Mobile groomers and small salons need to bring a dog up to working height for brushing, drying and clipping, and keep it there with both hands free. They work in homes, at shows and in back rooms. The product is a folding dog grooming table with an overhead support for two restraint loops, one at the neck and one at the belly, and a place for tools within reach.

Dogs run from toy breeds to about 60 kg. They shift, lean and pull, and the groomer leans too. The table must never fold under a dog. Paws must grip when wet, and water, shampoo and hair reach every part. One person carries the table, sets it up and packs it into a van.

We will make 20,000 a year. The maker is a general producer of household and pet equipment. In-house or at regular suppliers it has casting, moulding, machining, presswork, tube, wire and wood working, welding, sewing and the usual finishes, and it buys standard hardware.

| Need | Target or limit |
|---|---|
| Load standing on the top | 100 kg |
| Clear standing surface, all fittings in place | at least 700 x 450 mm |
| Height of that surface | 680 to 850 mm |
| Folded, loose pieces removed | within 1,100 x 600 x 120 mm |
| Longest loose piece | 1,100 mm |
| Mass, complete | at most 20 kg |
| Height from which the loops hang, above the surface | any from 300 to 650 mm |
| Places to attach the two loops | at least 4 |
| Pull on one loop | 250 N, up to 30 degrees from vertical, across the table |
| Push along the top, with a dog on it | 150 N without folding |
| Tools carried | 2.5 kg |
| Setting up and adjusting | one person, no tools |

# The design

The brief gives me three separate load cases. The first is weight on the top: 100 kg is 981 N, but dogs land as well as stand, so I size for 1,334 N and let all of it come over one end. The second is a push along the table, which tries to fold the legs. The third is the pull on a loop. I take 300 N instead of 250, which at 30 degrees gives 150 N across the table, high above it.

**Legs that overlap when folded**

I put the surface at 760 mm, near the middle of the range. Legs that fold end to end would share the folded length, so even at the 1,100 mm limit each could be only 550 mm long. That is too short for the lowest permitted height. The two frames must therefore overlap. Putting one frame inside the other doesn't help, because their cross members would still meet in the middle. Instead I hang the right frame's pivots 25 mm under the board and the left frame's 45 mm under it. The right frame folds until its feet touch the board, and the left one lies on it at about 88 degrees. From the top's lip to the outermost foot that makes about 107 mm.

Each frame is an arch of 32 x 1.2 mm stainless tube with two 30 mm uprights welded on top. Four straight legs at the feet's width would be simpler, but the brace tie between them would grow from 160 mm to nearly 450. The arch lets the feet stand 500 mm apart while the uprights stand 212 mm apart. The uprights land inside the bends, so each is coped to a straight tube. With the feet only 430 mm apart, 100 kg on a long side would tip the table: 981 N x 52.5 mm = 52 N m, against 35 from its own weight. At 500 mm it is 981 N x 17.5 mm = 17 N m, against 40. With 667 N on each upright and the feet free to slide, the arch sees 667 x 144 mm = 96 N m, or 111 MPa on its 862 mm³ section modulus. With 100 kg over one foot it is 141 N m, or 164 MPa, against roughly 205 at yield.

The top is 18 mm exterior birch plywood, 911 x 531 mm. MDF costs less, but in wet use it depends on its sealing staying whole, and screws and knocks break that. Taken as a beam over 720 mm with no help from the braces, the board sees 240 N m, or 8.4 MPa, where birch plywood stands 30 or more. A 12 mm board would sag 3.4 times as far and let the 16 mm screws through. The board is routed, drilled and sealed. Embossed rubber matting, 2 mm thick, is glued on for grip, and an extruded aluminium band covers the edge.

For the braces I compare a loose locking pin with a knee that goes past centre. A pin can be forgotten, so I take the knee. The links are 168 and 150 mm between pivots and stop 3 degrees past straight, where the knee lies 4.1 mm off the line of push. A push along the table then presses the knees of the frame it tries to fold onto their stops. If one frame takes all 150 N, its two braces share 150 x 695 / 138 = 755 N, so 378 N each. A 25 x 3 mm strip buckles at about 1,150 N over the whole 318 mm. The links lie 7 mm out of line at the knee, which adds at most 2.6 N m, or 94 MPa beside the rivet's hole. Both upper links and their tie are one pressed strip, so one hand works both knees.

Every pivot is a rivet with one or two nylon washers and a disc spring that presses with 740 N. The spring follows the nylon as it creeps, so the friction that holds the frames stays.

**Holding the dog from above**

A single post with an arm is the light answer. Its arm must reach 474 mm to the middle of the table, so a straight 250 N pull already puts 118 N m on one clamp. Two posts joined by a bar take the same pull straight down, and the bar gives the belly loop its place. I choose the two posts.

Posts and bar are 20 x 20 x 1.5 mm stainless tube, sawn from stock. With a hook at the outermost place, the nearer post takes 76 percent of the load. At 150 N across that is 114 N. With the loops at 650 mm the bar's underside is 673 mm above the clamp's top, which gives 126 MPa. The bar has eight slots milled in its underside, leaving six bridges. Each hook's fixed claw reaches over a whole bridge, so the pull stays off its spring jaw.

The clamps and tees have closed sockets, ribs and cells, and 40,000 of each a year pay for moulds with slides, so both are PA6-GF30 moulded round steel nuts. A hand knob at 2 N m on an M8 thread gives about 2 / (0.2 x 0.008) = 1,250 N. A bare screw tip would press that on one spot of a thin wall. The bar stays in its tees and can take a dent, but on the posts I put a hard steel shoe between them, which covers the post's width and pushes it into two slanted corners of its socket. With friction of 0.2 the shoe holds 250 N and the corners 350 N, so 600 N in all. The tees slide on the posts without steps. The bar has 5 mm to spare in each tee, because the user won't set the clamps exactly.

**The tool basket**

A tray on the top would take standing room, so the tools go in a welded wire basket between the arches, where water runs through. It hangs on two wire hangers and lifts off before folding.

**Making and fitting**

Brackets, links and yokes are pressed from steel strip and zinc plated, since 40,000 or more of each justify the dies. The arches are bent over a mandrel, and the welded frames are polished. The feet are compression-moulded rubber with a steel disc inside, so that the tube doesn't cut through the sole. Basket wires are bent or cut from coil, resistance welded and powder coated. I buy the snap hooks, swivel pads, tube plugs, rivets, springs, washers, screws, nuts, braid, matting and the strap that holds the legs folded.

The mat is glued to the board first, then the two halves of the band are screwed on. Each leg frame is welded, given its feet, and riveted to its brackets and brace. It then goes under the board as one unit, fixed with 14 screws. Shoes snap into the clamps and tees before their knobs go in. The user takes off the strap, unfolds the legs, hangs the basket, clamps on the posts, lowers the bar with its tees onto them and clips on the hooks.

**Against the brief**

- Load of 100 kg: met for strength by sum, at 1,334 N shared by the two uprights of one end. With 100 kg over one foot the nearer leg rivet takes about 1,650 N, which is to be tested, as is the board's sag. Not met for tipping: 100 kg on the very end tips the table, so the frames must stand farther out.
- Clear surface: met, 792 mm between the clamps' jaws and 523 mm between the lips.
- Height: met, 760 mm.
- Folded size: met, 915 x 542 x about 107 mm, or about 111 with the strap on.
- Longest loose piece: met, about 980 mm for the bar with its tees and knobs on.
- Mass: met, about 16.5 kg. The board is 6, the stainless tube 5.5 and the rest about 5.
- Loop height: met. With the posts raised the hook's eye reaches about 725 mm, and it comes down to the mat.
- Places for loops: met, six.
- Pull on a loop, downward: met by sum for the posts, the sockets and the bar as a whole. One socket sees at most 228 N at my 300 N, against 600, and the slotted bar about 149 MPa, against roughly 205 at yield. Not shown for the bridges under the hooks: as a strip of 6 x 1.5 mm, free at its ends across the 10 mm slots, one sees 300 N x 10 mm / 4 = 0.75 N m, or 333 MPa, and about half that with its ends held fast. They must be worked out together with the tube's walls, and made wider if they yield. The hooks, the braid, its seams and the sockets' grip with shampoo in them are to be tested.
- The same pull, across: not met by sum, and to be tested. With the loops at 650 mm the clamp sees about 80 N m, and I estimate 65 MPa in its jaws against 110 for moist nylon. At the corners of the root radii it is more than twice that, so there is no reserve. The clamps must become aluminium castings, heavier, with jaws and radii sized anew. A full 300 N straight across would put about 252 MPa in the post and bend it.
- Push along the top: met by sum, 378 N in a brace against 1,150.
- Tools: met by sum. All of them heaped in the middle put 25 N x 650 mm / 4 = 4.1 N m on the rim, or 166 MPa in its two sides of 5 mm wire, against 235. A 3.5 mm rim would see about 240 even with the tools spread along the basket.
- No tools: met, as knobs, hooks, hangers and brace ties all work by hand. One person: not shown yet. I estimate 50 to 70 N at the tie to break the knees, to be tested.
- Wet use: open. The mat's grip under wet paws is to be tested, and so are the zinc plate, the glue and the board's sealing in shampoo. The uprights are open on top and closed by the arch below, so they must get drain holes.
- Never folding under a dog: not met. A knock from below can break the knees too, so each brace needs a self-locking catch, freed by hand. Its form, its spring and its room between the folded frames are still to be worked out.

Some trade-offs remain. The top is narrow for the largest dogs; 600 mm would give them 65 mm more to turn in. A 60 kg dog with all its weight on the very end brings the table to the verge of tipping: 589 N x 97 mm = 57 N m, against 58 from the table's own weight. 100 kg there would tip it. The frames must stand 420 mm from the middle: 1,334 N x 37.5 mm = 50 N m, against 68. Board and folding then need new sums, the basket needs longer hangers, and the leg brackets come in the way of the clamps as these slide along the edge. The loops hang either 384 to 496 mm apart or within 56 mm of each other, so on a short dog they slant. The friction that keeps the folded legs in is estimated at 10 N m against 7 from their weight, and needs a test. A jolt can beat it, so a 25 mm strap, 1.5 m long with a side-release buckle, goes round the board and both folded frames near the middle. It comes loose in the box and isn't drawn.

To do next, as the model that follows has none of the changes in the first point:

1. Move the frames out, with longer hangers, redraw the clamps as castings, drain the uprights and give the braces their catches. Load-test all of these with the board; release waits for them.
2. Work out the bar's bridges and do the other tests named above; release waits for these too.

design.py (build123d, millimetres) builds the pieces and their assembly, and ends with product, the parts list, where each made piece names the folder of its shop programs. Its other words: bodies: what moves as one, the first standing still; joins: how the copies of a body hold; joints: a tree, each at 0 in the pose drawn; stops: copies that meet at the end of a range; loops: pins that close a linkage; order: each copy with the way it comes from, and how far; show: about six seconds of the product at work; carries: the load of its use; yearly: how many are made in a year; spec: the ratings, loads, sizes and flows of such a product. Part 1 of 2:

FILE: design.py
"""Folding dog grooming table with an H-frame and a wire basket."""
from math import asin, atan2, cos, degrees, hypot, radians, sin, sqrt, tan

from build123d import *


# Top
HEIGHT, TOP_L, TOP_W, TOP_R = 760, 915, 535, 50
BOARD_T, MAT_T = 18, 2
GRIP_PITCH, GRIP_ROW, GRIP_ROWS, GRIP_L, GRIP_W, GRIP_DEPTH = 20, 14, 38, 13, 9, 0.5  # the mat's embossed studs, in staggered rows
BAND_T, BAND_DROP, LIP_W, LIP_T, BAND_GAP = 2, 22, 6, 1.2, 0.6
BAND_SCREW_X, BAND_SCREW_Y, BAND_SCREW_DROP = 250, (24, 160), 11
BAND_SCREW_D, BAND_SCREW_L, BAND_HOLE, BAND_SINK, BAND_PILOT = 3, 20, 3.4, 6, 2.1
BOARD_L, BOARD_W, BOARD_R = TOP_L - 2 * BAND_T, TOP_W - 2 * BAND_T, TOP_R - BAND_T
UNDER_Z = HEIGHT - MAT_T - BOARD_T

# Leg frames
LEG_X, UPRIGHT_Y, FOOT_Y, ARCH_Z = 360, 106, 250, 346
PIVOT_Z, BRACE_FOOT_Z = (695, 715), (494, 504)  # left, right: the right frame folds flat under the board, and the left one flat on it
ARCH_D, ARCH_R, SPLAY, UPRIGHT_D, UPRIGHT_HEAD = 32, 80, 2.5, 30, 12
TUBE_WALL, COPE_LAND = 1.2, 9
FOOT_H, FOOT_TOP_D, FOOT_SOLE_D, FOOT_R = 37, 37, 43, 3
FOOT_BORE, SOLE_T, DISC_D, DISC_T = 31.4, 7, 31.2, 1.5
FOOT_LIFT = (FOOT_SOLE_D / 2 - FOOT_R) * sin(radians(SPLAY))

# Brackets and braces
PIN_D, PIN_HOLE = 6, 6.2
WASHER_D, WASHER_BORE, WASHER_T = 22, 6.4, 4  # nylon friction washers, flat and with a saddle for the tube
SPRING_D, SPRING_T, SPRING_FREE, SPRING_H = 12.5, 0.7, 1, 0.75  # disc spring DIN 2093 A 12.5 under each rivet's head: 740 N as fitted
BRACKET_T, BRACKET_R, EAR_R, EAR_GAP, BASE_R = 2, 2, 12.5, UPRIGHT_D + 2 * WASHER_T, 4
RIVET_L, FLANGE_D, FLANGE_H = 16, 12, 1.5  # DIN 7337 blind rivet, for grips of 7 to 11
LEG_RIVET_L, LEG_RIVET_HEAD, ROLL_D = 47, (12, 2), 9  # semi-tubular rivet; 4 mm of its length are rolled over
RELIEF, RELIEF_IN = 3, 2
CHANNEL_L, LEG_HOLES = 56, (44, 14)  # the leg bracket's back
BRACE_BASE, BRACE_HOLES, BRACE_PITCH, BRACE_HOLE_IN, BRACE_HEAD_Z = (66, 42), 3, 24, 14.5, 725
SCREW_D, SCREW_L, SCREW_HOLE, SCREW_PILOT, PILOT_DEPTH = 4.8, 16, 5.5, 3.4, 14.5
LINK_W, UPPER_L, LOWER_L, TIE_AT = 25, 168, 150, 41
LINK_T, TIE_R = 3, 2.5
TAB_AT, TAB_W, TAB_SEAT, TAB_R, TAB_OUT, NOTCH_AT, NOTCH_W = 24.5, 11, 4, 1.5, WASHER_T + LINK_T, 22, 18  # the knee's stop
OVER_CENTRE = 3  # degrees past straight at which the knee locks
LINK_Y = UPRIGHT_Y - UPRIGHT_D / 2 - WASHER_T - LINK_T / 2
YOKE_Y = LINK_Y - LINK_T / 2 - WASHER_T  # outer face of the upper links
EAR_Y = YOKE_Y - LINK_T - WASHER_T  # outer face of a brace bracket
BRACE_L = sqrt(UPPER_L**2 + LOWER_L**2 + 2 * UPPER_L * LOWER_L * cos(radians(OVER_CENTRE)))
BRACE_HEAD_X = [LEG_X - sqrt(BRACE_L**2 - (BRACE_HEAD_Z - z) ** 2) for z in BRACE_FOOT_Z]
YOKE_SLOPE = [degrees(asin((BRACE_HEAD_Z - z) / BRACE_L) + asin(LOWER_L * sin(radians(OVER_CENTRE)) / BRACE_L)) for z in BRACE_FOOT_Z]
KNEE_X = [x + UPPER_L * cos(radians(slope)) for x, slope in zip(BRACE_HEAD_X, YOKE_SLOPE)]
KNEE_Z = [BRACE_HEAD_Z - UPPER_L * sin(radians(slope)) for slope in YOKE_SLOPE]

# H-frame
SQUARE, SQUARE_R, POST_X, POST_L, POST_Z, BAR_Z = 20, 2, 474, 875, 634, 1420  # the posts are alike
SQUARE_WALL, BAR_L, PLUG_L, PLUG_CORE, PLUG_FINS = 1.5, 910, 12, 14, 3
PLUG_T, HOOK_X = 2, 220
SLOT_L, SLOT_W, BRIDGE, SLOTS = 22, 10, 6, 4  # slots under the crossbar, for each hook
DRAFT, CORE_DRAFT, SOCKET_PLAY, SOCKET_LAND = 1, 0.6, 0.6, 16
SEAT_AT = (SQUARE / 2 - SQUARE_R) * sqrt(2) + SQUARE_R  # from a tube's axis to its rounded corners
SHOE_T, SHOE_W, SHOE_TOP, SHOE_R = 1.5, 21.8, 26, 0.8  # clamping shoe between each post and its screw
SHOE_LIFT, SHOE_REACH, SHOE_PLAY, WAIST_L = SOCKET_PLAY / 2, 0.4, 0.2, 2  # its travel back and forward in its slot
TAIL_W, TAIL_END, PRONG_W, PRONG_L, BARB, BARB_L = 16, -33, 2, 19.5, 0.8, 6  # its tail snaps through the slot's waist
BLEND_D, BLEND_H = 25.5, 4  # flared root of the boss over that slot
SHOE_FOOT, SHOE_BACK = -SOCKET_LAND / 2, SQUARE / 2 + SHOE_T + SHOE_LIFT
STUD_D, STUD_HOLE, HEX_AF, HEAD_H, NUT_H, BOSS_D = 8, 9, 13, 5.3, 6.8, 21  # ISO 4017 and ISO 4032, M8
TEE_STUD, POST_STUD, JAW_STUD = 25, 30, 40
KNOB_D, KNOB_LOBES, KNOB_SCALLOP, SCALLOP_R, KNOB_TOP, KNOB_H, KNOB_DISH = 34, 7, 2, 6, 8.5, 11, 0.8
HUB_D, HUB_L, KNOB_CORE_D, KNOB_SKIN = 18.5, 6, 25, 3
TEE_W, TEE_H, BRANCH_H, BRANCH_L, TEE_KNOB_X, TEE_BOSS = 27.5, 67, 26.5, 70, 43.5, 23
CLAMP_BACK, CLAMP_W, CLAMP_TOP, CLAMP_BOTTOM, POST_KNOB_Z, CLAMP_BOSS, SPINE_R = 14.5, 28, 23, -59, -11, 26, 2
THROAT = POST_X - TOP_L / 2 - 2.3  # clear of the band, with room for the radius at the jaw's root
JAW_L, JAW_ROOT_W, JAW_TIP_W, JAW_ROOT_T, JAW_TIP_T, JAW_ROOT_R, JAW_TIP_R = 78, 55, 53, 16, 13, 11, 3
JAW_BACK, JAW_SEAT, LIP_ROOM = -12.5, 25, 2  # the jaw clears the band's lip, and bears on the mat from JAW_SEAT on
GUSSET_L, GUSSET_W, GUSSET_TOP = 44, 4, 22
CELL_W, CELL_Y, CELL_Z, CELL_END, CELL_OPEN = 9.8, (6.2, 18.3), (3.6, 11.6), (THROAT - 1.5, -9), 50  # the upper jaw is a box of four cells, open below only near its tip
RAIL_Y, THROAT_R = CELL_Y[1] + CELL_W / 2, (4.5, 8)  # the jaw stands on its outer walls; radii at the upper and lower jaw's root
LOWER_Z, LOWER_T, LOWER_W, LOWER_TIP_W, KEEL_Z, KEEL_RISE, JAW_SCREW_X = -36, 4.2, 40, 28, -53, 32, 48
KEEL_W, KEEL_WALL, KEEL_END = 25, 3.7, JAW_SCREW_X - 2  # three ribs
COVE = Vector(THROAT + THROAT_R[1] - 0.1, 0, LOWER_Z + THROAT_R[1] - 0.1)  # centre of the lower jaw's radius
BALL_D, NECK_D, NECK_L = 6.1, 5, 7.5  # the jaw screw's end, for a GN 631 thrust pad
PAD_D, PAD_H, PAD_FLOOR, PAD_HUB, PAD_MOUTH, PAD_PLAY = 25, 10, 3, 12, 5.5, 0.1

# Hooks and loops; heights from the underside of the crossbar
CLAW_R, CLAW_W, CLAW_T, HOOK_PIVOT, HOOK_HUB, HOOK_T, TRIGGER_L, SWIVEL_Z, EYE_R, EYE_D = 8.5, 4.5, 5, -21, 11, 6, 19, -29, 8.2, 2.6
CLAW_PAST, CLAW_ROOT = 65, 150  # degrees from the ring's crown: the fixed claw reaches over the whole bridge
CLAW_Z = SQUARE_WALL - sqrt((CLAW_R - CLAW_W / 2) ** 2 - (BRIDGE / 2 + 0.1) ** 2)
HOOK_PIN, HOOK_PLAY, COLLAR_H = 3, 0.2, 4
EYE_Z = SWIVEL_Z - EYE_R - COLLAR_H / 2
BRAID_W, BRAID_T, LOOP_L, NOOSE_AT, NOOSE_R = 9, 2, 465, 250, 20
SLIDER_L, SLIDER_W, SLIDER_H, SLIDER_WALL, SLIDER_R = 22, 10.5, 4.8, 0.6, 1  # squeezes both strands
LOOP_Z, LOOP_EYE = EYE_Z - EYE_R + 0.8, 2.1
KEEPER_W, KEEPER_H, KEEPER_L, KEEPER_AT = 13, 6.5, 10, 25  # on one strand, so many degrees down the noose's end

# Basket; heights from the rim
RIM_Z, RIM_L, RIM_W, RIM_D, RIM_R, RIM_JOINT, RIM_GAP = 297, 650, 280, 5, 6, -14, 0.1  # the rim's ends are butt welded, and drawn with a gap
CROSS_D, CROSS_WIRES, CROSS_PITCH, BASKET_DEPTH, FLARE, WIRE_R, WIRE_TIP = 2.5, 30, 21, 28, 22, 5, 2.5
LONG_D, LONG_PITCH, END_WIRE_L, END_WIRE_DOWN = 3, 90, 204, 15
SET_DOWN = 0.3  # crossing wires sink so far into each other at a weld
HANGER_D, HANGER_Y, HANGER_R, HANGER_TIP, BOW_R, BOW_FALL, BOW_TAIL, EYE_PINCH = 3, 83, 4.5, 12, 18, 55, 22, 27

ON_FLOOR = (Align.CENTER, Align.CENTER, Align.MIN)
HANGING = (Align.CENTER, Align.CENTER, Align.MAX)
ENDS = [Rot(0, 0, 180), Location()]  # left, right
SIDES = (-1, 1)
LEFT, RIGHT = LEGS = (0, 1)


def band_screws():
    """Where the screws of the front half of the band lie; z points out of the band."""
    z = HEIGHT - BAND_SCREW_DROP
    return [Pos(s * BAND_SCREW_X, -TOP_W / 2, z) * Rot(90, 0, 0) for s in SIDES] + [Pos(s * TOP_L / 2, -y, z) * Rot(0, 90 * s, 0) for s in SIDES for y in BAND_SCREW_Y]


def bracket_screws():
    """Where the bracket screws enter the board: the left leg's, then the right one's."""
    legs = [Pos(LEG_X, s * UPRIGHT_Y) * hole for s in SIDES for hole in GridLocations(*LEG_HOLES, 2, 2)]
    braces = [Pos(0, s * (EAR_Y - BRACE_HOLE_IN)) * hole for s in SIDES for hole in GridLocations(BRACE_PITCH, 0, BRACE_HOLES, 1)]
    return [end * Pos(0, 0, UNDER_Z) * at for end, x in zip(ENDS, BRACE_HEAD_X) for at in legs + [Pos(x, 0) * hole for hole in braces]]


def make_board():
    with BuildPart() as board:
        with BuildSketch(Plane.XY.offset(UNDER_Z)):
            RectangleRounded(BOARD_L, BOARD_W, BOARD_R)
        extrude(amount=BOARD_T)
        with Locations(*[at * Rot(180, 0, 0) for at in bracket_screws()]):
            Cylinder(SCREW_PILOT / 2, PILOT_DEPTH, align=HANGING, mode=Mode.SUBTRACT)
        with Locations(*[end * at * Pos(0, 0, -BAND_T) for end in ENDS for at in band_screws()]):
            Cylinder(BAND_PILOT / 2, BAND_SCREW_L, align=HANGING, mode=Mode.SUBTRACT)
    return board.part


def stud_row(count):
    ridge = [(k * GRIP_PITCH + x, z) for k in range(count) for x, z in ((0, 0), (GRIP_L, 0), ((GRIP_L + GRIP_PITCH) / 2, 0.1 - GRIP_DEPTH))][:-1]
    with BuildPart() as row:
        with BuildSketch(Plane.XZ):
            Polygon((0, -GRIP_DEPTH), (ridge[-1][0], -GRIP_DEPTH), *ridge[::-1], align=(Align.CENTER, Align.MAX))
        extrude(amount=GRIP_W / 2, both=True)
    return row.part


def make_mat():
    """Matting from the roll, glued on and trimmed flush with the board; the studs' tops are on z = 0."""
    rows = []
    for k, at in enumerate(GridLocations(0, GRIP_ROW, 1, GRIP_ROWS)):
        into_corner = max(abs(at.position.Y) + GRIP_W / 2 + BOARD_R - BOARD_W / 2, 0)
        count = int((BOARD_L - 2 * BOARD_R + 2 * sqrt(BOARD_R**2 - into_corner**2) - GRIP_L) / GRIP_PITCH) + 1
        rows.append((at, count - (count + k) % 2))
    shapes = {count: stud_row(count) for count in {count for at, count in rows}}
    with BuildPart() as mat:
        with BuildSketch(Plane.XY.offset(-MAT_T)):
            RectangleRounded(BOARD_L, BOARD_W, BOARD_R)
        extrude(amount=MAT_T - GRIP_DEPTH)
        add([at * shapes[count] for at, count in rows])
    return mat.part


def band_path():
    x, y = BOARD_L / 2, BOARD_W / 2
    with BuildLine(Plane.XY.offset(HEIGHT)) as path:
        FilletPolyline((-x, -BAND_GAP / 2), (-x, -y), (x, -y), (x, -BAND_GAP / 2), radius=BOARD_R)
    return path.wire()


def band_section():
    """Inward and upward from the mat's edge."""
    return [(-BAND_T, -BAND_DROP), (0, -BAND_DROP), (0, 0), (LIP_W - BAND_T, 0), (LIP_W - BAND_T, LIP_T), (0.5 - BAND_T, LIP_T), (-BAND_T, LIP_T - 0.5)]


def make_band():
    """Half of the edge band; the halves butt behind the clamps."""
    with BuildPart() as band:
        with BuildSketch(Plane((-BOARD_L / 2, -BAND_GAP / 2, HEIGHT), (1, 0, 0), (0, -1, 0))):
            Polygon(*band_section(), align=None)
        sweep(path=band_path())
        with Locations(*band_screws()):
            CounterSinkHole(BAND_HOLE / 2, BAND_SINK / 2, BAND_T + 1, 90)
    return band.part


def foot_place(side):
    return Pos(0, side * FOOT_Y, FOOT_LIFT) * Rot(side * SPLAY, 0, 0)


def arch_path():
    ends = [(foot_place(s) * Pos(0, 0, SOLE_T + DISC_T)).position for s in SIDES]
    shoulder = FOOT_Y - (ARCH_Z - FOOT_LIFT) * tan(radians(SPLAY))
    with BuildLine() as path:
        FilletPolyline(ends[0], (0, -shoulder, ARCH_Z), (0, shoulder, ARCH_Z), ends[1], radius=ARCH_R)
    return path.wire()


def bent(path, d, wall=0):
    """Wire or tube along a path."""
    with BuildPart() as stock:
        with BuildSketch(Plane(path @ 0, z_dir=path % 0)):
            Circle(d / 2)
            if wall:
                Circle(d / 2 - wall, mode=Mode.SUBTRACT)
        sweep(path=path)
    return stock.part


def make_arch():
    return bent(arch_path(), ARCH_D, TUBE_WALL)


def make_upright(leg=LEFT):
    """Origin on the arch's axis; the brace is riveted to the wall on -y."""
    with BuildPart() as upright:
        with BuildSketch(Plane.XY.offset(COPE_LAND)):
            Circle(UPRIGHT_D / 2)
            Circle(UPRIGHT_D / 2 - TUBE_WALL, mode=Mode.SUBTRACT)
        extrude(amount=PIVOT_Z[leg] + UPRIGHT_HEAD - ARCH_Z - COPE_LAND)
        with BuildSketch(Plane.XZ):
            Circle(ARCH_D / 2)
            with Locations((0, PIVOT_Z[leg] - ARCH_Z)):
                Circle(PIN_HOLE / 2)
        extrude(amount=UPRIGHT_D, both=True, mode=Mode.SUBTRACT)
        with BuildSketch(Plane.XZ), Locations((0, BRACE_FOOT_Z[leg] - ARCH_Z)):
            Circle(PIN_HOLE / 2)
        extrude(amount=UPRIGHT_D, mode=Mode.SUBTRACT)
    return upright.part


def make_long_upright():
    return make_upright(RIGHT)


def make_foot():
    with BuildPart() as foot:
        Cone(FOOT_SOLE_D / 2, FOOT_TOP_D / 2, FOOT_H, align=ON_FLOOR)
        fillet(foot.edges().sort_by(Axis.Z)[0], FOOT_R)
        with Locations((0, 0, SOLE_T)):
            Cylinder(FOOT_BORE / 2, FOOT_H, align=ON_FLOOR, mode=Mode.SUBTRACT)
        fillet(foot.edges().group_by(Axis.Z)[-1], 0.8)
    return foot.part


def make_disc():
    """Keeps the tube from cutting through the sole"""
    with BuildPart() as disc:
        Cylinder(DISC_D / 2, DISC_T, align=ON_FLOOR)
    return disc.part


def ear(root, drop, straight=BRACKET_T + BRACKET_R + 1):
    """A bracket's ear, hanging from the board to its rounded eye."""
    lean = atan2(drop - straight, root / 2) + asin(EAR_R / hypot(drop - straight, root / 2))
    x, z = EAR_R * sin(lean), -drop - EAR_R * cos(lean)
    with BuildSketch() as sketch:
        with BuildLine():
            Polyline((-x, z), (-root / 2, -straight), (-root / 2, 0), (root / 2, 0), (root / 2, -straight), (x, z))
            ThreePointArc((x, z), (0, -drop - EAR_R), (-x, z))
        make_face()
        with Locations((0, -drop)):
            Circle(PIN_HOLE / 2, mode=Mode.SUBTRACT)
    return sketch.sketch


def make_leg_bracket(leg=LEFT):
    with BuildPart() as bracket:
        with BuildSketch(Plane.YZ), Locations((0, -UNDER_Z / 2)):
            RectangleRounded(EAR_GAP + 2 * BRACKET_T, UNDER_Z, BRACKET_R + BRACKET_T)
            RectangleRounded(EAR_GAP, UNDER_Z - 2 * BRACKET_T, BRACKET_R, mode=Mode.SUBTRACT)
        extrude(amount=CHANNEL_L, both=True)
        extrude(Plane.XZ * ear(CHANNEL_L, UNDER_Z - PIVOT_Z[leg]), EAR_GAP, both=True, mode=Mode.INTERSECT)
        with GridLocations(*LEG_HOLES, 2, 2):
            Hole(SCREW_HOLE / 2, BRACKET_T)
    return bracket.part


def make_low_leg_bracket():
    return make_leg_bracket(RIGHT)


def brace_ear():
    return ear(BRACE_BASE[0], UNDER_Z - BRACE_HEAD_Z, LINK_T + TIE_R + 1)


def make_brace_bracket():
    """An angle of the links' strip: the ear's outer face on y = 0, the base toward -y, with its screws close to the ear"""
    length, width = BRACE_BASE
    with BuildPart() as bracket:
        with BuildSketch(Plane.YZ), Locations((-length, -length)):
            RectangleRounded(2 * length, 2 * length, TIE_R + LINK_T)
            RectangleRounded(2 * (length - LINK_T), 2 * (length - LINK_T), TIE_R, mode=Mode.SUBTRACT)
        extrude(amount=length, both=True)
        extrude(Plane.XZ * brace_ear(), width, mode=Mode.INTERSECT)
        fillet(bracket.edges().filter_by(Axis.Z).group_by(Axis.Y)[0], BASE_R)
        with Locations((0, -BRACE_HOLE_IN)), GridLocations(BRACE_PITCH, 0, BRACE_HOLES, 1):
            Hole(SCREW_HOLE / 2, LINK_T)
    return bracket.part


def make_yoke():
    """Both upper links and their tie, bent from one strip; origin on the upper pivots, x toward the knees."""
    end, tab_x, root = UPPER_L + TIE_AT, UPPER_L + TAB_AT, TAB_SEAT - TAB_R
    with BuildPart() as yoke:
        with BuildSketch():
            RectangleRounded(2 * end, 2 * YOKE_Y, TIE_R + LINK_T)
            RectangleRounded(2 * (end - LINK_T), 2 * (YOKE_Y - LINK_T), TIE_R, mode=Mode.SUBTRACT)
        extrude(amount=LINK_W / 2, both=True)
        with BuildSketch(Plane.XZ):
            with Locations((end, 0)):
                SlotCenterToCenter(2 * end, LINK_W)
            with Locations((0, 0), (UPPER_L, 0)):
                Circle(PIN_HOLE / 2, mode=Mode.SUBTRACT)
            with Locations((tab_x, root - RELIEF_IN + LINK_W / 2)), GridLocations(TAB_W + RELIEF, 0, 2, 1):
                SlotOverall(LINK_W, RELIEF, rotation=90, mode=Mode.SUBTRACT)
            with Locations((tab_x, root + LINK_W / 2)):
                Rectangle(TAB_W + RELIEF, LINK_W, mode=Mode.SUBTRACT)
        extrude(amount=YOKE_Y, both=True, mode=Mode.INTERSECT)
        with BuildSketch(Plane.YZ.offset(tab_x)):  # stop tabs, bent outward
            with Locations((YOKE_Y + TAB_R + LINK_W / 2, root - LINK_W / 2)):
                RectangleRounded(LINK_W + 2 * (TAB_R + LINK_T), LINK_W + 2 * (TAB_R + LINK_T), TAB_R + LINK_T)
                RectangleRounded(LINK_W + 2 * TAB_R, LINK_W + 2 * TAB_R, TAB_R, mode=Mode.SUBTRACT)
            with Locations((YOKE_Y + TAB_OUT, root)):
                Rectangle(LINK_W, LINK_W, align=(Align.MAX, Align.MIN), mode=Mode.INTERSECT)
            mirror(about=Plane.YZ)
        extrude(amount=TAB_W / 2, both=True)
    return yoke.part


def link_outline():
    with BuildSketch() as outline:
        with Locations((LOWER_L / 2, 0)):
            SlotCenterToCenter(LOWER_L, LINK_W)
        with Locations(Rot(0, 0, -OVER_CENTRE) * Pos(NOTCH_AT, TAB_SEAT + LINK_W / 2)):  # notch for the stop tab
            RectangleRounded(NOTCH_W, LINK_W, 1.25, mode=Mode.SUBTRACT)
        fillet(outline.vertices().group_by(Axis.Y)[-1].sort_by(Axis.X)[1:3], 1.25)
        with Locations((0, 0), (LOWER_L, 0)):
            Circle(PIN_HOLE / 2, mode=Mode.SUBTRACT)
    return outline.sketch


def make_link():
    """Lower link; origin at the knee."""
    with BuildPart() as link:
        extrude(link_outline(), LINK_T / 2, both=True)
    return link.part

def square_tube(length):
    with BuildPart() as tube:
        with BuildSketch():
            RectangleRounded(SQUARE, SQUARE, SQUARE_R)
            RectangleRounded(SQUARE - 2 * SQUARE_WALL, SQUARE - 2 * SQUARE_WALL, SQUARE_R - SQUARE_WALL, mode=Mode.SUBTRACT)
        extrude(amount=length)
    return tube.part


def make_post():
    return square_tube(POST_L)


def slot_places():
    return [s * HOOK_X + (k - (SLOTS - 1) / 2) * (SLOT_L + BRIDGE) for s in SIDES for k in range(SLOTS)]


def make_crossbar():
    with BuildPart() as bar:
        add(square_tube(BAR_L).moved(Rot(0, 90, 0) * Pos(0, 0, -BAR_L / 2)))
        with BuildSketch(), Locations(*[(x, 0) for x in slot_places()]):
            SlotOverall(SLOT_L, SLOT_W)
        extrude(amount=-SQUARE, mode=Mode.SUBTRACT)
    return bar.part

def make_plug():
    """Ribbed insert for a square tube 20 x 20, with its fins as the bore bends them; no wider than the tube, so that the tee passes."""
    with BuildPart() as plug:
        with BuildSketch():
            RectangleRounded(SQUARE - 0.1, SQUARE - 0.1, SQUARE_R)
        extrude(amount=PLUG_T)
        chamfer(plug.edges().group_by(Axis.Z)[-1], 0.5)
        Box(PLUG_CORE, PLUG_CORE, PLUG_L, align=HANGING)
        with BuildSketch(*[Plane.XY.offset(-k * PLUG_L / PLUG_FINS) for k in range(1, PLUG_FINS + 1)]):
            RectangleRounded(SQUARE - 2 * SQUARE_WALL, SQUARE - 2 * SQUARE_WALL, SQUARE_R - SQUARE_WALL)
        extrude(amount=1)
    return plug.part


def make_stud(length):
    with BuildPart() as stud:
        with BuildSketch():
            RegularPolygon(HEX_AF / 2, 6, major_radius=False)
        extrude(amount=HEAD_H)
        Cylinder(STUD_D / 2, length, align=HANGING)
    return stud.part


def make_jaw_stud():
    """A hexagon bolt whose end is a ball on a neck."""
    with BuildPart() as stud:
        add(make_stud(JAW_STUD - NECK_L))
        with Locations((0, 0, BALL_D / 2 - JAW_STUD)):
            Cylinder(NECK_D / 2, NECK_L, align=ON_FLOOR)
            Sphere(BALL_D / 2)
    return stud.part


def make_nut():
    with BuildPart() as nut:
        with BuildSketch():
            RegularPolygon(HEX_AF / 2, 6, major_radius=False)
            Circle(STUD_D / 2, mode=Mode.SUBTRACT)
        extrude(amount=NUT_H)
    return nut.part


def make_knob():
    """Moulded over the head of a hexagon bolt; origin under that head."""
    skirt, dish_r = KNOB_TOP - KNOB_H, (KNOB_CORE_D**2 / 4 + KNOB_DISH**2) / (2 * KNOB_DISH)
    with BuildPart() as knob:
        with BuildSketch(Plane.XY.offset(skirt)) as outline:
            Circle(KNOB_D / 2)
            with PolarLocations(KNOB_D / 2 - KNOB_SCALLOP + SCALLOP_R, KNOB_LOBES):
                Circle(SCALLOP_R, mode=Mode.SUBTRACT)
            fillet(outline.vertices(), 4)
        extrude(amount=KNOB_H)
        draft(knob.faces().filter_by(GeomType.CYLINDER), Plane.XY.offset(skirt), DRAFT)
        fillet(knob.edges().group_by(Axis.Z)[-1], 1.5)
        with Locations(Pos(0, 0, KNOB_TOP - KNOB_DISH + dish_r) * Rot(90, 0, 0)):
            Sphere(dish_r, mode=Mode.SUBTRACT)
        with BuildSketch(Plane.XY.offset(skirt)):
            Circle(KNOB_CORE_D / 2)
        extrude(amount=KNOB_H - KNOB_SKIN, taper=DRAFT, mode=Mode.SUBTRACT)
        with BuildSketch(Plane.XY.offset(KNOB_TOP - KNOB_SKIN)):
            Circle(HUB_D / 2)
        extrude(amount=KNOB_SKIN - KNOB_TOP - HUB_L, taper=DRAFT)
        chamfer(knob.edges().sort_by(Axis.Z)[0], 2.5)
        add(make_stud(TEE_STUD), mode=Mode.SUBTRACT)
    return knob.part


def socket(length, land, seat=JAW_L):
    """Room for a square tube 20 x 20 along +z. Its walls have draft, but the two corners on +x are a V that runs straight from end to end:
    the screw, or its shoe, wedges the tube into it, which takes up the play both ways"""
    flare = (length - land) * tan(radians(CORE_DRAFT))
    with BuildPart() as core:
        with BuildSketch(Plane.XY.offset(length)):
            RectangleRounded(SQUARE + SOCKET_PLAY + 2 * flare, SQUARE + SOCKET_PLAY + 2 * flare, 1 + flare)
        extrude(amount=land - length, taper=CORE_DRAFT)
        extrude(core.faces().sort_by(Axis.Z)[0], land)
        with PolarLocations(SEAT_AT, 2, -45, 180):
            Box(SQUARE, SQUARE, seat, align=(Align.MIN, Align.CENTER, Align.MIN), mode=Mode.SUBTRACT)
    return core.part


def shoe_outline():
    """A plate over the post's whole face, on a tail with two barbed prongs; origin on the screw's axis."""
    tip, edge = SHOE_FOOT - WAIST_L - SHOE_PLAY, TAIL_W / 2
    stem, root = edge - 2 * PRONG_W, tip - PRONG_L
    half = [(SHOE_W / 2, SHOE_TOP), (SHOE_W / 2, SHOE_FOOT), (stem, SHOE_FOOT), (stem, root), (edge - PRONG_W, root), (edge - PRONG_W, tip),
            (edge + BARB, tip), (edge, tip - BARB_L), (edge, TAIL_END)]
    with BuildSketch() as outline:
        Polygon(*half[::-1], *[(-y, z) for y, z in half], align=None)
        fillet([corner for corner in outline.vertices() if abs(abs(corner.X) - edge - BARB) > 0.01], SHOE_R)  # the barbs stay sharp
    return outline.sketch


def make_shoe():
    """Origin on the post's axis; the screw comes from -x"""
    with BuildPart() as shoe:
        extrude(Plane.YZ.offset(-SQUARE / 2) * shoe_outline(), -SHOE_T)
    return shoe.part


def shoe_slot(width, length, land):
    """Room for the shoe in the socket's wall on -x."""
    with BuildPart() as slot:
        with BuildSketch(), Locations((-SHOE_BACK, 0)):
            RectangleRounded(SHOE_LIFT + SHOE_T + SHOE_REACH, width + 2 * SHOE_PLAY, SHOE_PLAY, align=(Align.MIN, Align.CENTER))
        extrude(amount=land)
        if length > land:
            extrude(slot.faces().sort_by(Axis.Z)[-1], length - land, taper=-CORE_DRAFT)
    return slot.part


def post_cores(length):
    """A post's socket from above and below, with the shoe's slot; the cores meet under its waist. The side walls overhang the shoe's edges."""
    meet = Pos(0, 0, SHOE_FOOT - WAIST_L)
    with BuildPart() as upper:
        add(meet * socket(length, SOCKET_LAND + WAIST_L))
        add([meet * shoe_slot(TAIL_W, WAIST_L, WAIST_L), Pos(0, 0, SHOE_FOOT) * shoe_slot(SHOE_W, length - WAIST_L, SOCKET_LAND)])
    with BuildPart() as lower:
        add([socket(length, WAIST_L), shoe_slot(TAIL_W + 2 * BARB, length, WAIST_L)])
    return upper.part, lower.part.moved(meet * Rot(180, 0, 0))


def boss(length):
    """Holds a nut that stands on z = 0."""
    with BuildPart() as part:
        with BuildSketch():
            Circle(BOSS_D / 2)
        extrude(amount=length, taper=DRAFT)
        fillet(part.edges().sort_by(Axis.Z)[-1], 2.5)
    return part.part


def blend(face):
    """Carries the nut's pull over the shoe's slot into the side walls; the wall's face lies so far from the post's axis."""
    with BuildPart() as part, Locations((0, 0, face - SHOE_BACK - 0.5)):
        Cone(BLEND_D / 2, BOSS_D / 2 - 0.3, BLEND_H, align=ON_FLOOR)
    return part.part


def nut_room(length):
    """The nut, and the stud's way to it."""
    with BuildPart() as room:
        add(make_nut())
        Cylinder(STUD_D / 2, NUT_H, align=ON_FLOOR)
        with Locations((0, 0, NUT_H)):
            Cone(STUD_HOLE / 2, STUD_HOLE / 2 + length * tan(radians(DRAFT)), length, align=ON_FLOOR)
    return room.part


NUT_AT = (SQUARE + SOCKET_PLAY) / 2  # flush with the socket's wall; behind a shoe, with the back of its slot
TEE_SOCKET, CLAMP_SOCKET = Rot(0, 0, 90), Pos(0, 0, POST_KNOB_Z)
TEE_NUTS = [Pos(x, -y) * Rot(90, 0, 0) for x, y in ((0, SHOE_BACK), (TEE_KNOB_X, NUT_AT))]
CLAMP_NUTS = [Pos(-SHOE_BACK, 0, POST_KNOB_Z) * Rot(0, -90, 0), Pos(JAW_SCREW_X, 0, LOWER_Z) * Rot(180, 0, 0)]


def tee_cores(length=TEE_H):
    """Up, down and along the branch."""
    floor = TEE_W / 2
    land = TEE_KNOB_X + SOCKET_LAND / 2 - floor
    return [*(core.moved(TEE_SOCKET) for core in post_cores(length)), socket(2 * length, land, land).moved(Pos(floor, 0) * Rot(0, 90, 0) * TEE_SOCKET)]


def make_tee():
    with BuildPart() as tee:
        with BuildSketch(Plane.XZ):
            Rectangle(TEE_W, TEE_H)
            Rectangle(BRANCH_L, BRANCH_H, align=(Align.MIN, Align.CENTER))
        extrude(amount=TEE_W / 2, both=True, taper=DRAFT)
        chamfer(tee.faces().sort_by(Axis.Y)[0].edges() + tee.faces().sort_by(Axis.Y)[-1].edges(), 0.8)
        for at in TEE_NUTS:
            add(at * boss(TEE_BOSS + at.position.Y))
        add(TEE_NUTS[0] * blend(TEE_W / 2))
        with Locations(*TEE_NUTS):
            add(nut_room(TEE_BOSS), mode=Mode.SUBTRACT)
        add(tee_cores(), mode=Mode.SUBTRACT)
    return tee.part


def clamp_cores(length=JAW_L):
    """Socket from above and below, pockets between the lower jaw's ribs, cells and sole of the upper jaw."""
    pocket_w, tip = (KEEL_W - 3 * KEEL_WALL) / 2, Plane.YZ.offset(JAW_L + 1)
    with BuildPart() as pockets:
        with BuildSketch(Plane.XY.offset(LOWER_Z - length / 2)), Locations((THROAT - 1.2, 0)), GridLocations(0, pocket_w + KEEL_WALL, 1, 2):
            RectangleRounded(JAW_SCREW_X - THROAT, pocket_w + 0.5, 1.5, align=(Align.MIN, Align.CENTER))
        extrude(amount=length / 2, taper=CORE_DRAFT)
        with BuildSketch(Plane.XZ), Locations((COVE.X + JAW_L / 2, COVE.Z)):  # their ceiling follows the jaw's radius
            SlotCenterToCenter(JAW_L, 2 * (THROAT_R[1] + LOWER_T))
        extrude(amount=KEEL_W, both=True, mode=Mode.SUBTRACT)
        with Locations(CLAMP_NUTS[1]):
            Cone(BOSS_D / 2, BOSS_D / 2 - length * tan(radians(DRAFT)), length, align=ON_FLOOR, mode=Mode.SUBTRACT)
    with BuildPart() as cells:
        for y, closed_end in zip(CELL_Y, CELL_END):
            for floor, end in ((CELL_Z[0], closed_end), (-JAW_TIP_T / 2, CELL_OPEN)):
                with BuildSketch(tip), Locations((0, CELL_Z[1])), GridLocations(2 * y, 0, 2, 1):
                    RectangleRounded(CELL_W, CELL_Z[1] - floor, 1.5, align=(Align.CENTER, Align.MAX))
                extrude(amount=end - JAW_L - 1, taper=CORE_DRAFT)
        with BuildSketch(tip), Locations((0, (JAW_L + 1 - JAW_SEAT) * tan(radians(CORE_DRAFT)))):
            Rectangle(2 * RAIL_Y + 1, JAW_TIP_T, align=(Align.CENTER, Align.MAX))
        extrude(amount=JAW_SEAT - LIP_ROOM - JAW_L - 1, taper=CORE_DRAFT)
    return *(core.moved(CLAMP_SOCKET) for core in post_cores(length)), pockets.part, cells.part


def flank(points, width):
    """A side outline, drafted away from the clamp's middle plane."""
    with BuildPart() as part:
        with BuildSketch(Plane.XZ):
            Polygon(*points, align=None)
        extrude(amount=width / 2, both=True, taper=DRAFT)
    return part.part


def jaw_plan(z, back_w, tip_w, tip, back_r, tip_r):
    with BuildSketch(Plane.XY.offset(z)) as plan:
        Polygon((JAW_BACK, -back_w / 2), (tip, -tip_w / 2), (tip, tip_w / 2), (JAW_BACK, back_w / 2), align=None)
        fillet(plan.vertices().group_by(Axis.X)[-1], tip_r)
        fillet(plan.vertices().group_by(Axis.X)[0], back_r)
    return plan.sketch


def make_clamp():
    """Origin on the post's axis, level with the mat; the jaws point to +x."""
    sole, tip = -RAIL_Y * tan(radians(DRAFT)), JAW_SCREW_X + LOWER_TIP_W / 2
    with BuildPart() as upper:
        extrude(jaw_plan(-CLAMP_TOP, JAW_ROOT_W, JAW_TIP_W, JAW_L, JAW_ROOT_R, JAW_TIP_R), 2 * CLAMP_TOP)
        add(flank([(JAW_BACK, LIP_ROOM), (JAW_SEAT - LIP_ROOM, LIP_ROOM), (JAW_SEAT, sole), (JAW_L, sole), (JAW_L, JAW_TIP_T), (JAW_BACK, JAW_ROOT_T)], 2 * JAW_ROOT_W), mode=Mode.INTERSECT)
        fillet(upper.faces().sort_by(Axis.Z)[-1].edges().sort_by(Axis.X)[1:-1], 2)
    with BuildPart() as lower:
        extrude(jaw_plan(LOWER_Z, LOWER_W, LOWER_TIP_W, tip, JAW_TIP_R, BOSS_D / 2), -LOWER_T)
        add(flank([(JAW_BACK, LOWER_Z - LOWER_T), (tip, LOWER_Z - LOWER_T), (tip, LOWER_Z), (JAW_BACK, LOWER_Z)], 2 * LOWER_W), mode=Mode.INTERSECT)
    with BuildPart() as root:  # the lower jaw's radius
        add(flank([(0, LOWER_Z - 1), (COVE.X, LOWER_Z - 1), (COVE.X, COVE.Z), (0, COVE.Z)], CLAMP_W - 2 * SPINE_R - 1))
        with BuildSketch(Plane.XZ), Locations((COVE.X, COVE.Z)):
            Circle(THROAT_R[1])
        extrude(amount=CLAMP_W, both=True, taper=-DRAFT, mode=Mode.SUBTRACT)
    with BuildPart() as clamp:
        add(flank([(-CLAMP_BACK, CLAMP_BOTTOM), (THROAT, CLAMP_BOTTOM), (THROAT, CLAMP_TOP), (-CLAMP_BACK, CLAMP_TOP)], CLAMP_W))
        fillet(clamp.faces().sort_by(Axis.Y)[0].edges() + clamp.faces().sort_by(Axis.Y)[-1].edges(), SPINE_R)
        add(upper.part)
        fillet(clamp.edges(Select.NEW).filter_by_position(Axis.X, JAW_BACK + 1, THROAT + 1).filter_by_position(Axis.Z, 0, LIP_ROOM + 1), THROAT_R[0])
        add([lower.part, root.part])
        add(flank([(0, JAW_TIP_T), (GUSSET_L, JAW_TIP_T), (GUSSET_L, JAW_TIP_T + 1.5), (THROAT - 1, GUSSET_TOP), (0, GUSSET_TOP)], GUSSET_W))
        add(flank([(0, CLAMP_BOTTOM + 1), (THROAT - 1, CLAMP_BOTTOM + 1), (KEEL_RISE, KEEL_Z), (KEEL_END, KEEL_Z), (KEEL_END, LOWER_Z - 1), (0, LOWER_Z - 1)], KEEL_W))
        with Locations(CLAMP_NUTS[1] * Pos(0, 0, 1)):
            add(boss(LOWER_Z - KEEL_Z))
        with Locations(CLAMP_NUTS[0]):
            add([boss(CLAMP_BOSS - SHOE_BACK), blend(CLAMP_BACK)])
        with Locations(*CLAMP_NUTS):
            add(nut_room(CLAMP_BOSS), mode=Mode.SUBTRACT)
        add(list(clamp_cores()), mode=Mode.SUBTRACT)
    return clamp.part


def make_pad():
    """Thrust pad that snaps on the jaw screw's ball and swivels there; its face is on z = 0."""
    with BuildPart() as pad:
        add(turned((0, 0), (PAD_D / 2, 0), (PAD_D / 2, -PAD_FLOOR), (PAD_HUB / 2, 2 * -PAD_FLOOR), (PAD_HUB / 2, -PAD_H), (0, -PAD_H)))
        with Locations((0, 0, -PAD_FLOOR - BALL_D / 2 - PAD_PLAY)):
            Sphere(BALL_D / 2 + PAD_PLAY, mode=Mode.SUBTRACT)
            Cylinder(PAD_MOUTH / 2, PAD_H, align=HANGING, mode=Mode.SUBTRACT)
    return pad.part


def claw(start, end):
    """A stretch of the hook's ring, in degrees from its crown toward +x."""
    with BuildPart() as part:
        with BuildSketch(), Locations((CLAW_R, 0)):
            RectangleRounded(CLAW_W, CLAW_T, 1.5)
        revolve(axis=Axis.Y, revolution_arc=end - start)
    return part.part.moved(Pos(0, 0, CLAW_Z) * Rot(0, start - 90, 0))


def hook_plate(side, face):
    with BuildSketch(Plane.XZ.offset(face)) as plate:
        with Locations((0, HOOK_PIVOT)):
            Circle(HOOK_HUB / 2)
        with Locations((side * CLAW_R / 2, CLAW_Z - CLAW_R + 1)):
            Circle(CLAW_W / 2 + 0.6)
        make_hull()
    return plate.sketch


def make_hook():
    """Body of a swivel trigger snap, with its pivot and swivel pins. Its claw bears the whole pull."""
    with BuildPart() as hook:
        add(claw(-CLAW_ROOT, CLAW_PAST))
        extrude(hook_plate(-1, -HOOK_PLAY / 2), HOOK_T / 2, dir=(0, 1, 0))
        with Locations((0, 0, SWIVEL_Z)):
            Cylinder(HOOK_T / 2, HOOK_PIVOT - HOOK_HUB / 2 - HOOK_PLAY - SWIVEL_Z, align=ON_FLOOR)
            add(headed_pin(COLLAR_H + HOOK_PLAY), rotation=(180, 0, 0))
        with Locations((0, HOOK_PLAY / 2, HOOK_PIVOT - HOOK_HUB / 2)):
            Box(HOOK_PIN, 2, 3, align=(Align.CENTER, Align.MIN, Align.CENTER))
        with Locations(Pos(0, HOOK_PLAY / 2, HOOK_PIVOT) * Rot(90, 0, 0)):
            add(headed_pin(HOOK_T / 2 + 2 * HOOK_PLAY))
    return hook.part


def headed_pin(grip):
    return turned((0, 0), (HOOK_PIN / 2, 0), (HOOK_PIN / 2, grip), (HOOK_PIN / 2 + 0.8, grip), (HOOK_PIN / 2, grip + 1), (0, grip + 1))


def make_hook_jaw():
    """Only shuts the claw's mouth, beside the bridge."""
    with BuildPart() as jaw:
        add(claw(CLAW_PAST + 1, CLAW_ROOT))
        with BuildSketch(Plane.XZ.offset(HOOK_PLAY / 2)), Locations((0, HOOK_PIVOT + 2)):
            RectangleRounded(TRIGGER_L, HOOK_T / 2, 1.2, align=(Align.MIN, Align.CENTER))
        extrude(amount=HOOK_T / 2)
        extrude(hook_plate(1, HOOK_PLAY / 2), HOOK_T / 2, dir=(0, -1, 0))
        with Locations(Pos(0, 0, HOOK_PIVOT) * Rot(90, 0, 0)):
            Hole((HOOK_PIN + HOOK_PLAY) / 2, HOOK_T)
    return jaw.part


def make_hook_eye():
    with BuildPart() as eye:
        with Locations((0, 0, EYE_Z)):
            Torus(EYE_R, EYE_D / 2, rotation=(90, 0, 0))
        with Locations((0, 0, SWIVEL_Z - HOOK_PLAY)):
            Cylinder(HOOK_T / 2 + 0.5, COLLAR_H, align=HANGING)
            Hole((HOOK_PIN + HOOK_PLAY) / 2, COLLAR_H)
    return eye.part


def make_loop():
    """Braid, doubled through the hook's eye and sewn; origin in that eye."""
    bottom = NOOSE_R - LOOP_L
    with BuildPart() as loop:
        with BuildSketch(Plane.YZ):
            Circle(LOOP_EYE + BRAID_T)
            Rectangle(2 * BRAID_T, NOOSE_AT, align=(Align.CENTER, Align.MAX))
            for inset, mode in ((0, Mode.ADD), (BRAID_T, Mode.SUBTRACT)):
                with BuildLine():
                    a = (BRAID_T - inset, -NOOSE_AT)
                    side = ThreePointArc(a, (0.65 * NOOSE_R - inset, (bottom - NOOSE_AT) / 2), (NOOSE_R - inset, bottom))
                    CenterArc((0, bottom), NOOSE_R - inset, 0, -180)
                    mirror(side, Plane.YZ)
                    if not inset:
                        Line(a, (-a[0], a[1]))
                make_face(mode=mode)
            Circle(LOOP_EYE, mode=Mode.SUBTRACT)
        extrude(amount=BRAID_W / 2, both=True)
    return loop.part


def make_slider():
    with BuildPart() as slider:
        with BuildSketch():
            RectangleRounded(SLIDER_W, SLIDER_H, SLIDER_R)
            RectangleRounded(SLIDER_W - 2 * SLIDER_WALL, SLIDER_H - 2 * SLIDER_WALL, SLIDER_R - SLIDER_WALL, mode=Mode.SUBTRACT)
        extrude(amount=SLIDER_L)
    return slider.part


def make_keeper():
    with BuildPart() as keeper:
        Box(KEEPER_W, KEEPER_H, KEEPER_L)
        fillet(keeper.edges(), 1.5)
        Box(BRAID_W, BRAID_T, KEEPER_L, mode=Mode.SUBTRACT)
    return keeper.part


def rim_path():
    x, y = RIM_L / 2, RIM_W / 2
    with BuildLine() as path:
        FilletPolyline((x, RIM_JOINT + RIM_GAP), (x, y), (-x, y), (-x, -y), (x, -y), (x, RIM_JOINT), radius=RIM_R)
    return path.wire()


def flared(span, d, down):
    """A point of a wire that leans on the inside of the rim, so far down its slope."""
    a, off = radians(FLARE), (RIM_D + d) / 2 - SET_DOWN
    return Vector(span / 2 - off * cos(a) - down * sin(a), 0, off * sin(a) - down * cos(a))


def tray_path(span, d, depth):
    top = flared(span, d, -WIRE_TIP)
    floor = top.X - (top.Z + depth) * tan(radians(FLARE))
    with BuildLine() as path:
        FilletPolyline((-top.X, 0, top.Z), (-floor, 0, -depth), (floor, 0, -depth), top, radius=WIRE_R)
    return path.wire()


def cross_path():
    return tray_path(RIM_W, CROSS_D, BASKET_DEPTH)


def long_path():
    return tray_path(RIM_L, LONG_D, BASKET_DEPTH + (CROSS_D + LONG_D) / 2 - SET_DOWN)


def hanger_path(pinch=EYE_PINCH):
    """From an eye round the rim, over the arch, across and back; origin on the rim's axis."""
    arch = Vector(LEG_X - RIM_L / 2, ARCH_Z - RIM_Z)  # eye and bow seat on the line of pull, from the rim to the arch
    hook = arch.normalized() * (HANGER_R - (HANGER_D + RIM_D) / 2)
    bow = arch - arch.normalized() * (BOW_R - (ARCH_D + HANGER_D) / 2)
    rise = degrees(atan2((bow - hook).Y, (bow - hook).X) + asin((BOW_R - HANGER_R) / (bow - hook).length))
    with BuildLine() as side:
        eye = CenterArc(hook, HANGER_R, rise - 90 + pinch, -180 - pinch)
        over = CenterArc(bow, BOW_R, 90 + rise, -rise - BOW_FALL)
        Line(eye @ 0 - (eye % 0) * (HANGER_TIP - radians(pinch) * HANGER_R), eye @ 0)
        Line(eye @ 1, over @ 0)
    near, far = (Plane.XZ.offset(s * HANGER_Y) for s in (1, -1))
    corner = over @ 1 + (over % 1) * BOW_TAIL
    with BuildLine() as bar:
        FilletPolyline(*[plane.from_local_coords(p) for plane, p in ((near, over @ 1), (near, corner), (far, corner), (far, over @ 1))], radius=HANGER_R)
    return Wire([*(near * side.line).edges(), *bar.edges(), *(far * side.line).edges()])


def make_rim():
    return bent(rim_path(), RIM_D)


def make_cross_wire():
    return bent(cross_path(), CROSS_D)


def make_long_wire():
    return bent(long_path(), LONG_D)


def make_end_wire():
    with BuildPart() as wire:
        Cylinder(CROSS_D / 2, END_WIRE_L, rotation=(90, 0, 0))
    return wire.part


def make_hanger():
    return bent(hanger_path(), HANGER_D)

def turned(*profile):
    """A standard part, from its half section (radius, height)."""
    with BuildPart() as part:
        with BuildSketch(Plane.XZ):
            Polygon(*profile, align=None)
        revolve(axis=Axis.Z)
    return part.part


def make_washer():
    return turned((WASHER_BORE / 2, 0), (WASHER_D / 2, 0), (WASHER_D / 2, WASHER_T), (WASHER_BORE / 2, WASHER_T))


def make_saddle():
    """Its flat face is on z = 0, and the tube lies along y."""
    with BuildPart() as saddle:
        Cylinder(WASHER_D / 2, UPRIGHT_D / 2, align=ON_FLOOR)
        Hole(WASHER_BORE / 2)
        with Locations((0, 0, WASHER_T + UPRIGHT_D / 2)):
            Cylinder(UPRIGHT_D / 2, UPRIGHT_D, rotation=(90, 0, 0), mode=Mode.SUBTRACT)
    return saddle.part

def make_spring():
    """At its free height; the rivet's head presses it down."""
    return turned((PIN_HOLE / 2, SPRING_FREE - SPRING_T), (SPRING_D / 2, 0), (SPRING_D / 2, SPRING_T), (PIN_HOLE / 2, SPRING_FREE))


def make_leg_rivet():
    """As set: the head on z = 0, the hollow end rolled over behind the grip."""
    r, (head_d, head_h), end = PIN_D / 2, LEG_RIVET_HEAD, -LEG_GRIP
    return turned((0, head_h), (r, 0.8 * head_h), (head_d / 2, 0.4), (head_d / 2, 0), (r, 0), (r, end), (ROLL_D / 2, end), (ROLL_D / 2, end - 0.8),
                  (r + 0.4, end - 1.4), (r - 0.8, end - 0.8), (r - 0.8, end + 1), (0, end + 2))


def make_blind_rivet(grip):
    """As set: the flange on z = 0, the bulb behind the grip. Through a disc spring it presses the link on a nylon washer, which gives the pivot a lasting friction."""
    r, flange, tail = PIN_D / 2, FLANGE_D / 2, 2.5 - RIVET_L
    return turned((0, -1), (1.8, -1), (1.8, FLANGE_H), (4, 1.2), (flange, 0.4), (flange, 0), (r, 0), (r, -grip), (4, -grip - 0.5), (4, -grip - 2.5), (r, tail), (0, tail))


def with_cross(screw, top, size):
    with BuildPart() as part:
        add(screw)
        with Locations((0, 0, top)):
            Box(size, size / 5, size / 2.5, align=HANGING, mode=Mode.SUBTRACT)
            Box(size / 5, size, size / 2.5, align=HANGING, mode=Mode.SUBTRACT)
    return part.part


def make_band_screw():
    r = BAND_SCREW_D / 2
    return with_cross(turned((0, 0), (2 * r, 0), (r, -r), (r, 3.6 - BAND_SCREW_L), (0.1, -BAND_SCREW_L), (0, -BAND_SCREW_L)), 0, 3)


def make_bracket_screw():
    r = SCREW_D / 2
    return with_cross(turned((0, 4), (3, 4), (4.55, 2.3), (4.55, 0), (r, 0), (r, 3.8 - SCREW_L), (0.5, -SCREW_L), (0, -SCREW_L)), 4, 4.5)


def across(x, y, z, side):
    """A place on a pivot's axis, with z pointing to that side of the table."""
    return Pos(x, side * y, z) * Rot(-90 * side, 0, 0)


CORNERS = [(ENDS[i], i, s) for i in LEGS for s in SIDES]
CLAMPS = [end * Pos(POST_X, 0, HEIGHT) * Rot(0, 0, 180) for end in ENDS]
TEES = [Pos(-POST_X, 0, BAR_Z), Pos(POST_X, 0, BAR_Z) * Rot(0, 180, 0)]
HOOKS = [Pos(s * HOOK_X, 0, BAR_Z - SQUARE / 2) for s in SIDES]
BASKET = Pos(0, 0, RIM_Z)
KEEPER = Pos(0, 0, LOOP_Z - LOOP_L + NOOSE_R) * Rot(KEEPER_AT, 0, 0) * Pos(0, BRAID_T / 2 - NOOSE_R + 0.3, 0)
LINK_GRIP, FOOT_GRIP, LEG_GRIP = SPRING_H + 2 * LINK_T + WASHER_T, SPRING_H + LINK_T + WASHER_T + TUBE_WALL + 0.3, SPRING_H + EAR_GAP + 2 * BRACKET_T

if __name__ == "__main__":
    band, band_screw, bracket_screw, brace_bracket = make_band(), make_band_screw(), make_bracket_screw(), make_brace_bracket()
    upright, long_upright, leg_bracket, low_leg_bracket = make_upright(), make_long_upright(), make_leg_bracket(), make_low_leg_bracket()
    arch, foot, disc, yoke, link, washer, saddle, spring = make_arch(), make_foot(), make_disc(), make_yoke(), make_link(), make_washer(), make_saddle(), make_spring()
    leg_rivet, brace_rivet, foot_rivet = make_leg_rivet(), make_blind_rivet(LINK_GRIP), make_blind_rivet(FOOT_GRIP)
    # The faces on which the rivets' springs lie
    brace_heads = [end * across(BRACE_HEAD_X[i], YOKE_Y, BRACE_HEAD_Z, s) for end, i, s in CORNERS]
    knees = [end * across(KNEE_X[i], LINK_Y + LINK_T / 2, KNEE_Z[i], s) for end, i, s in CORNERS]
    brace_feet = [end * across(LEG_X, LINK_T / 2 - LINK_Y, BRACE_FOOT_Z[i], -s) for end, i, s in CORNERS]
    leg_heads = [end * across(LEG_X, EAR_GAP / 2 + BRACKET_T - UPRIGHT_Y, PIVOT_Z[i], -s) for end, i, s in CORNERS]
    sprung, flip = Pos(0, 0, SPRING_H), Rot(180, 0, 0)
    clamp, tee, post, plug, knob, nut, pad = make_clamp(), make_tee(), make_post(), make_plug(), make_knob(), make_nut(), make_pad()
    tee_stud, post_stud, jaw_stud, shoe = make_stud(TEE_STUD), make_stud(POST_STUD), make_jaw_stud(), make_shoe()
    hook, hook_jaw, hook_eye, loop, slider, keeper = make_hook(), make_hook_jaw(), make_hook_eye(), make_loop(), make_slider(), make_keeper()
    cross_wire, long_wire, end_wire, hanger = make_cross_wire(), make_long_wire(), make_end_wire(), make_hanger()
    tee_knobs = [t * n * Pos(0, 0, TEE_STUD - SOCKET_PLAY / 2) for t in TEES for n in TEE_NUTS]
    post_knobs = [c * CLAMP_NUTS[0] * Pos(0, 0, POST_STUD - SOCKET_PLAY / 2) for c in CLAMPS]
    pads = [c * Pos(JAW_SCREW_X, 0, UNDER_Z - HEIGHT) for c in CLAMPS]
    jaw_knobs = [p * Pos(0, 0, -PAD_FLOOR - JAW_STUD) * Rot(180, 0, 0) for p in pads]
    assembly = Compound(children=[
        Location() * make_board(),  # Board-1
        Pos(0, 0, HEIGHT) * make_mat(),  # Mat-1
        *[end * band for end in ENDS],  # Edge band
        *[end * at * band_screw for end in ENDS for at in band_screws()],  # Band screw
        *[ENDS[LEFT] * Pos(LEG_X, s * UPRIGHT_Y, UNDER_Z) * leg_bracket for s in SIDES],  # Leg bracket
        *[Pos(LEG_X, s * UPRIGHT_Y, UNDER_Z) * low_leg_bracket for s in SIDES],  # Low leg bracket
        *[end * Pos(BRACE_HEAD_X[i], s * EAR_Y, UNDER_Z) * Rot(0, 0, 90 - 90 * s) * brace_bracket for end, i, s in CORNERS],  # Brace bracket
        *[at * Pos(0, 0, -BRACKET_T if abs(at.position.Y) > EAR_Y else -LINK_T) * flip * bracket_screw for at in bracket_screws()],  # Bracket screw
        *[end * Pos(LEG_X, 0) * arch for end in ENDS],  # Arch
        *[ENDS[LEFT] * Pos(LEG_X, s * UPRIGHT_Y, ARCH_Z) * Rot(0, 0, 90 - 90 * s) * upright for s in SIDES],  # Upright
        *[Pos(LEG_X, s * UPRIGHT_Y, ARCH_Z) * Rot(0, 0, 90 - 90 * s) * long_upright for s in SIDES],  # Long upright
        *[end * Pos(LEG_X, 0) * foot_place(s) * foot for end, i, s in CORNERS],  # Foot
        *[end * Pos(LEG_X, 0) * foot_place(s) * Pos(0, 0, SOLE_T) * disc for end, i, s in CORNERS],  # Foot disc
        *[ENDS[i] * Pos(BRACE_HEAD_X[i], 0, BRACE_HEAD_Z) * Rot(0, YOKE_SLOPE[i], 0) * yoke for i in LEGS],  # Brace yoke
        *[end * Pos(KNEE_X[i], s * LINK_Y, KNEE_Z[i]) * Rot(0, YOKE_SLOPE[i] - OVER_CENTRE, 0) * Rot(90, 0, 0) * link for end, i, s in CORNERS],  # Lower link
        *[at * sprung * leg_rivet for at in leg_heads],  # Leg rivet
        *[at * sprung * brace_rivet for at in brace_heads],  # Brace rivet
        *[at * sprung * brace_rivet for at in knees],  # Knee rivet
        *[at * sprung * foot_rivet for at in brace_feet],  # Link rivet
        *[at * spring for at in brace_heads + knees + brace_feet + leg_heads],  # Disc spring
        *[at * Pos(0, 0, -LINK_T) * flip * washer for at in brace_heads + knees],  # Washer
        *[at * Pos(0, 0, -LINK_T) * flip * saddle for at in brace_feet],  # Saddle washer
        *[at * Pos(0, 0, -BRACKET_T) * flip * saddle for at in leg_heads],  # Saddle washer
        *[at * Pos(0, 0, -BRACKET_T - EAR_GAP) * saddle for at in leg_heads],  # Saddle washer
        *[at * clamp for at in CLAMPS],  # Clamp
        *[at * tee for at in TEES],  # Tee
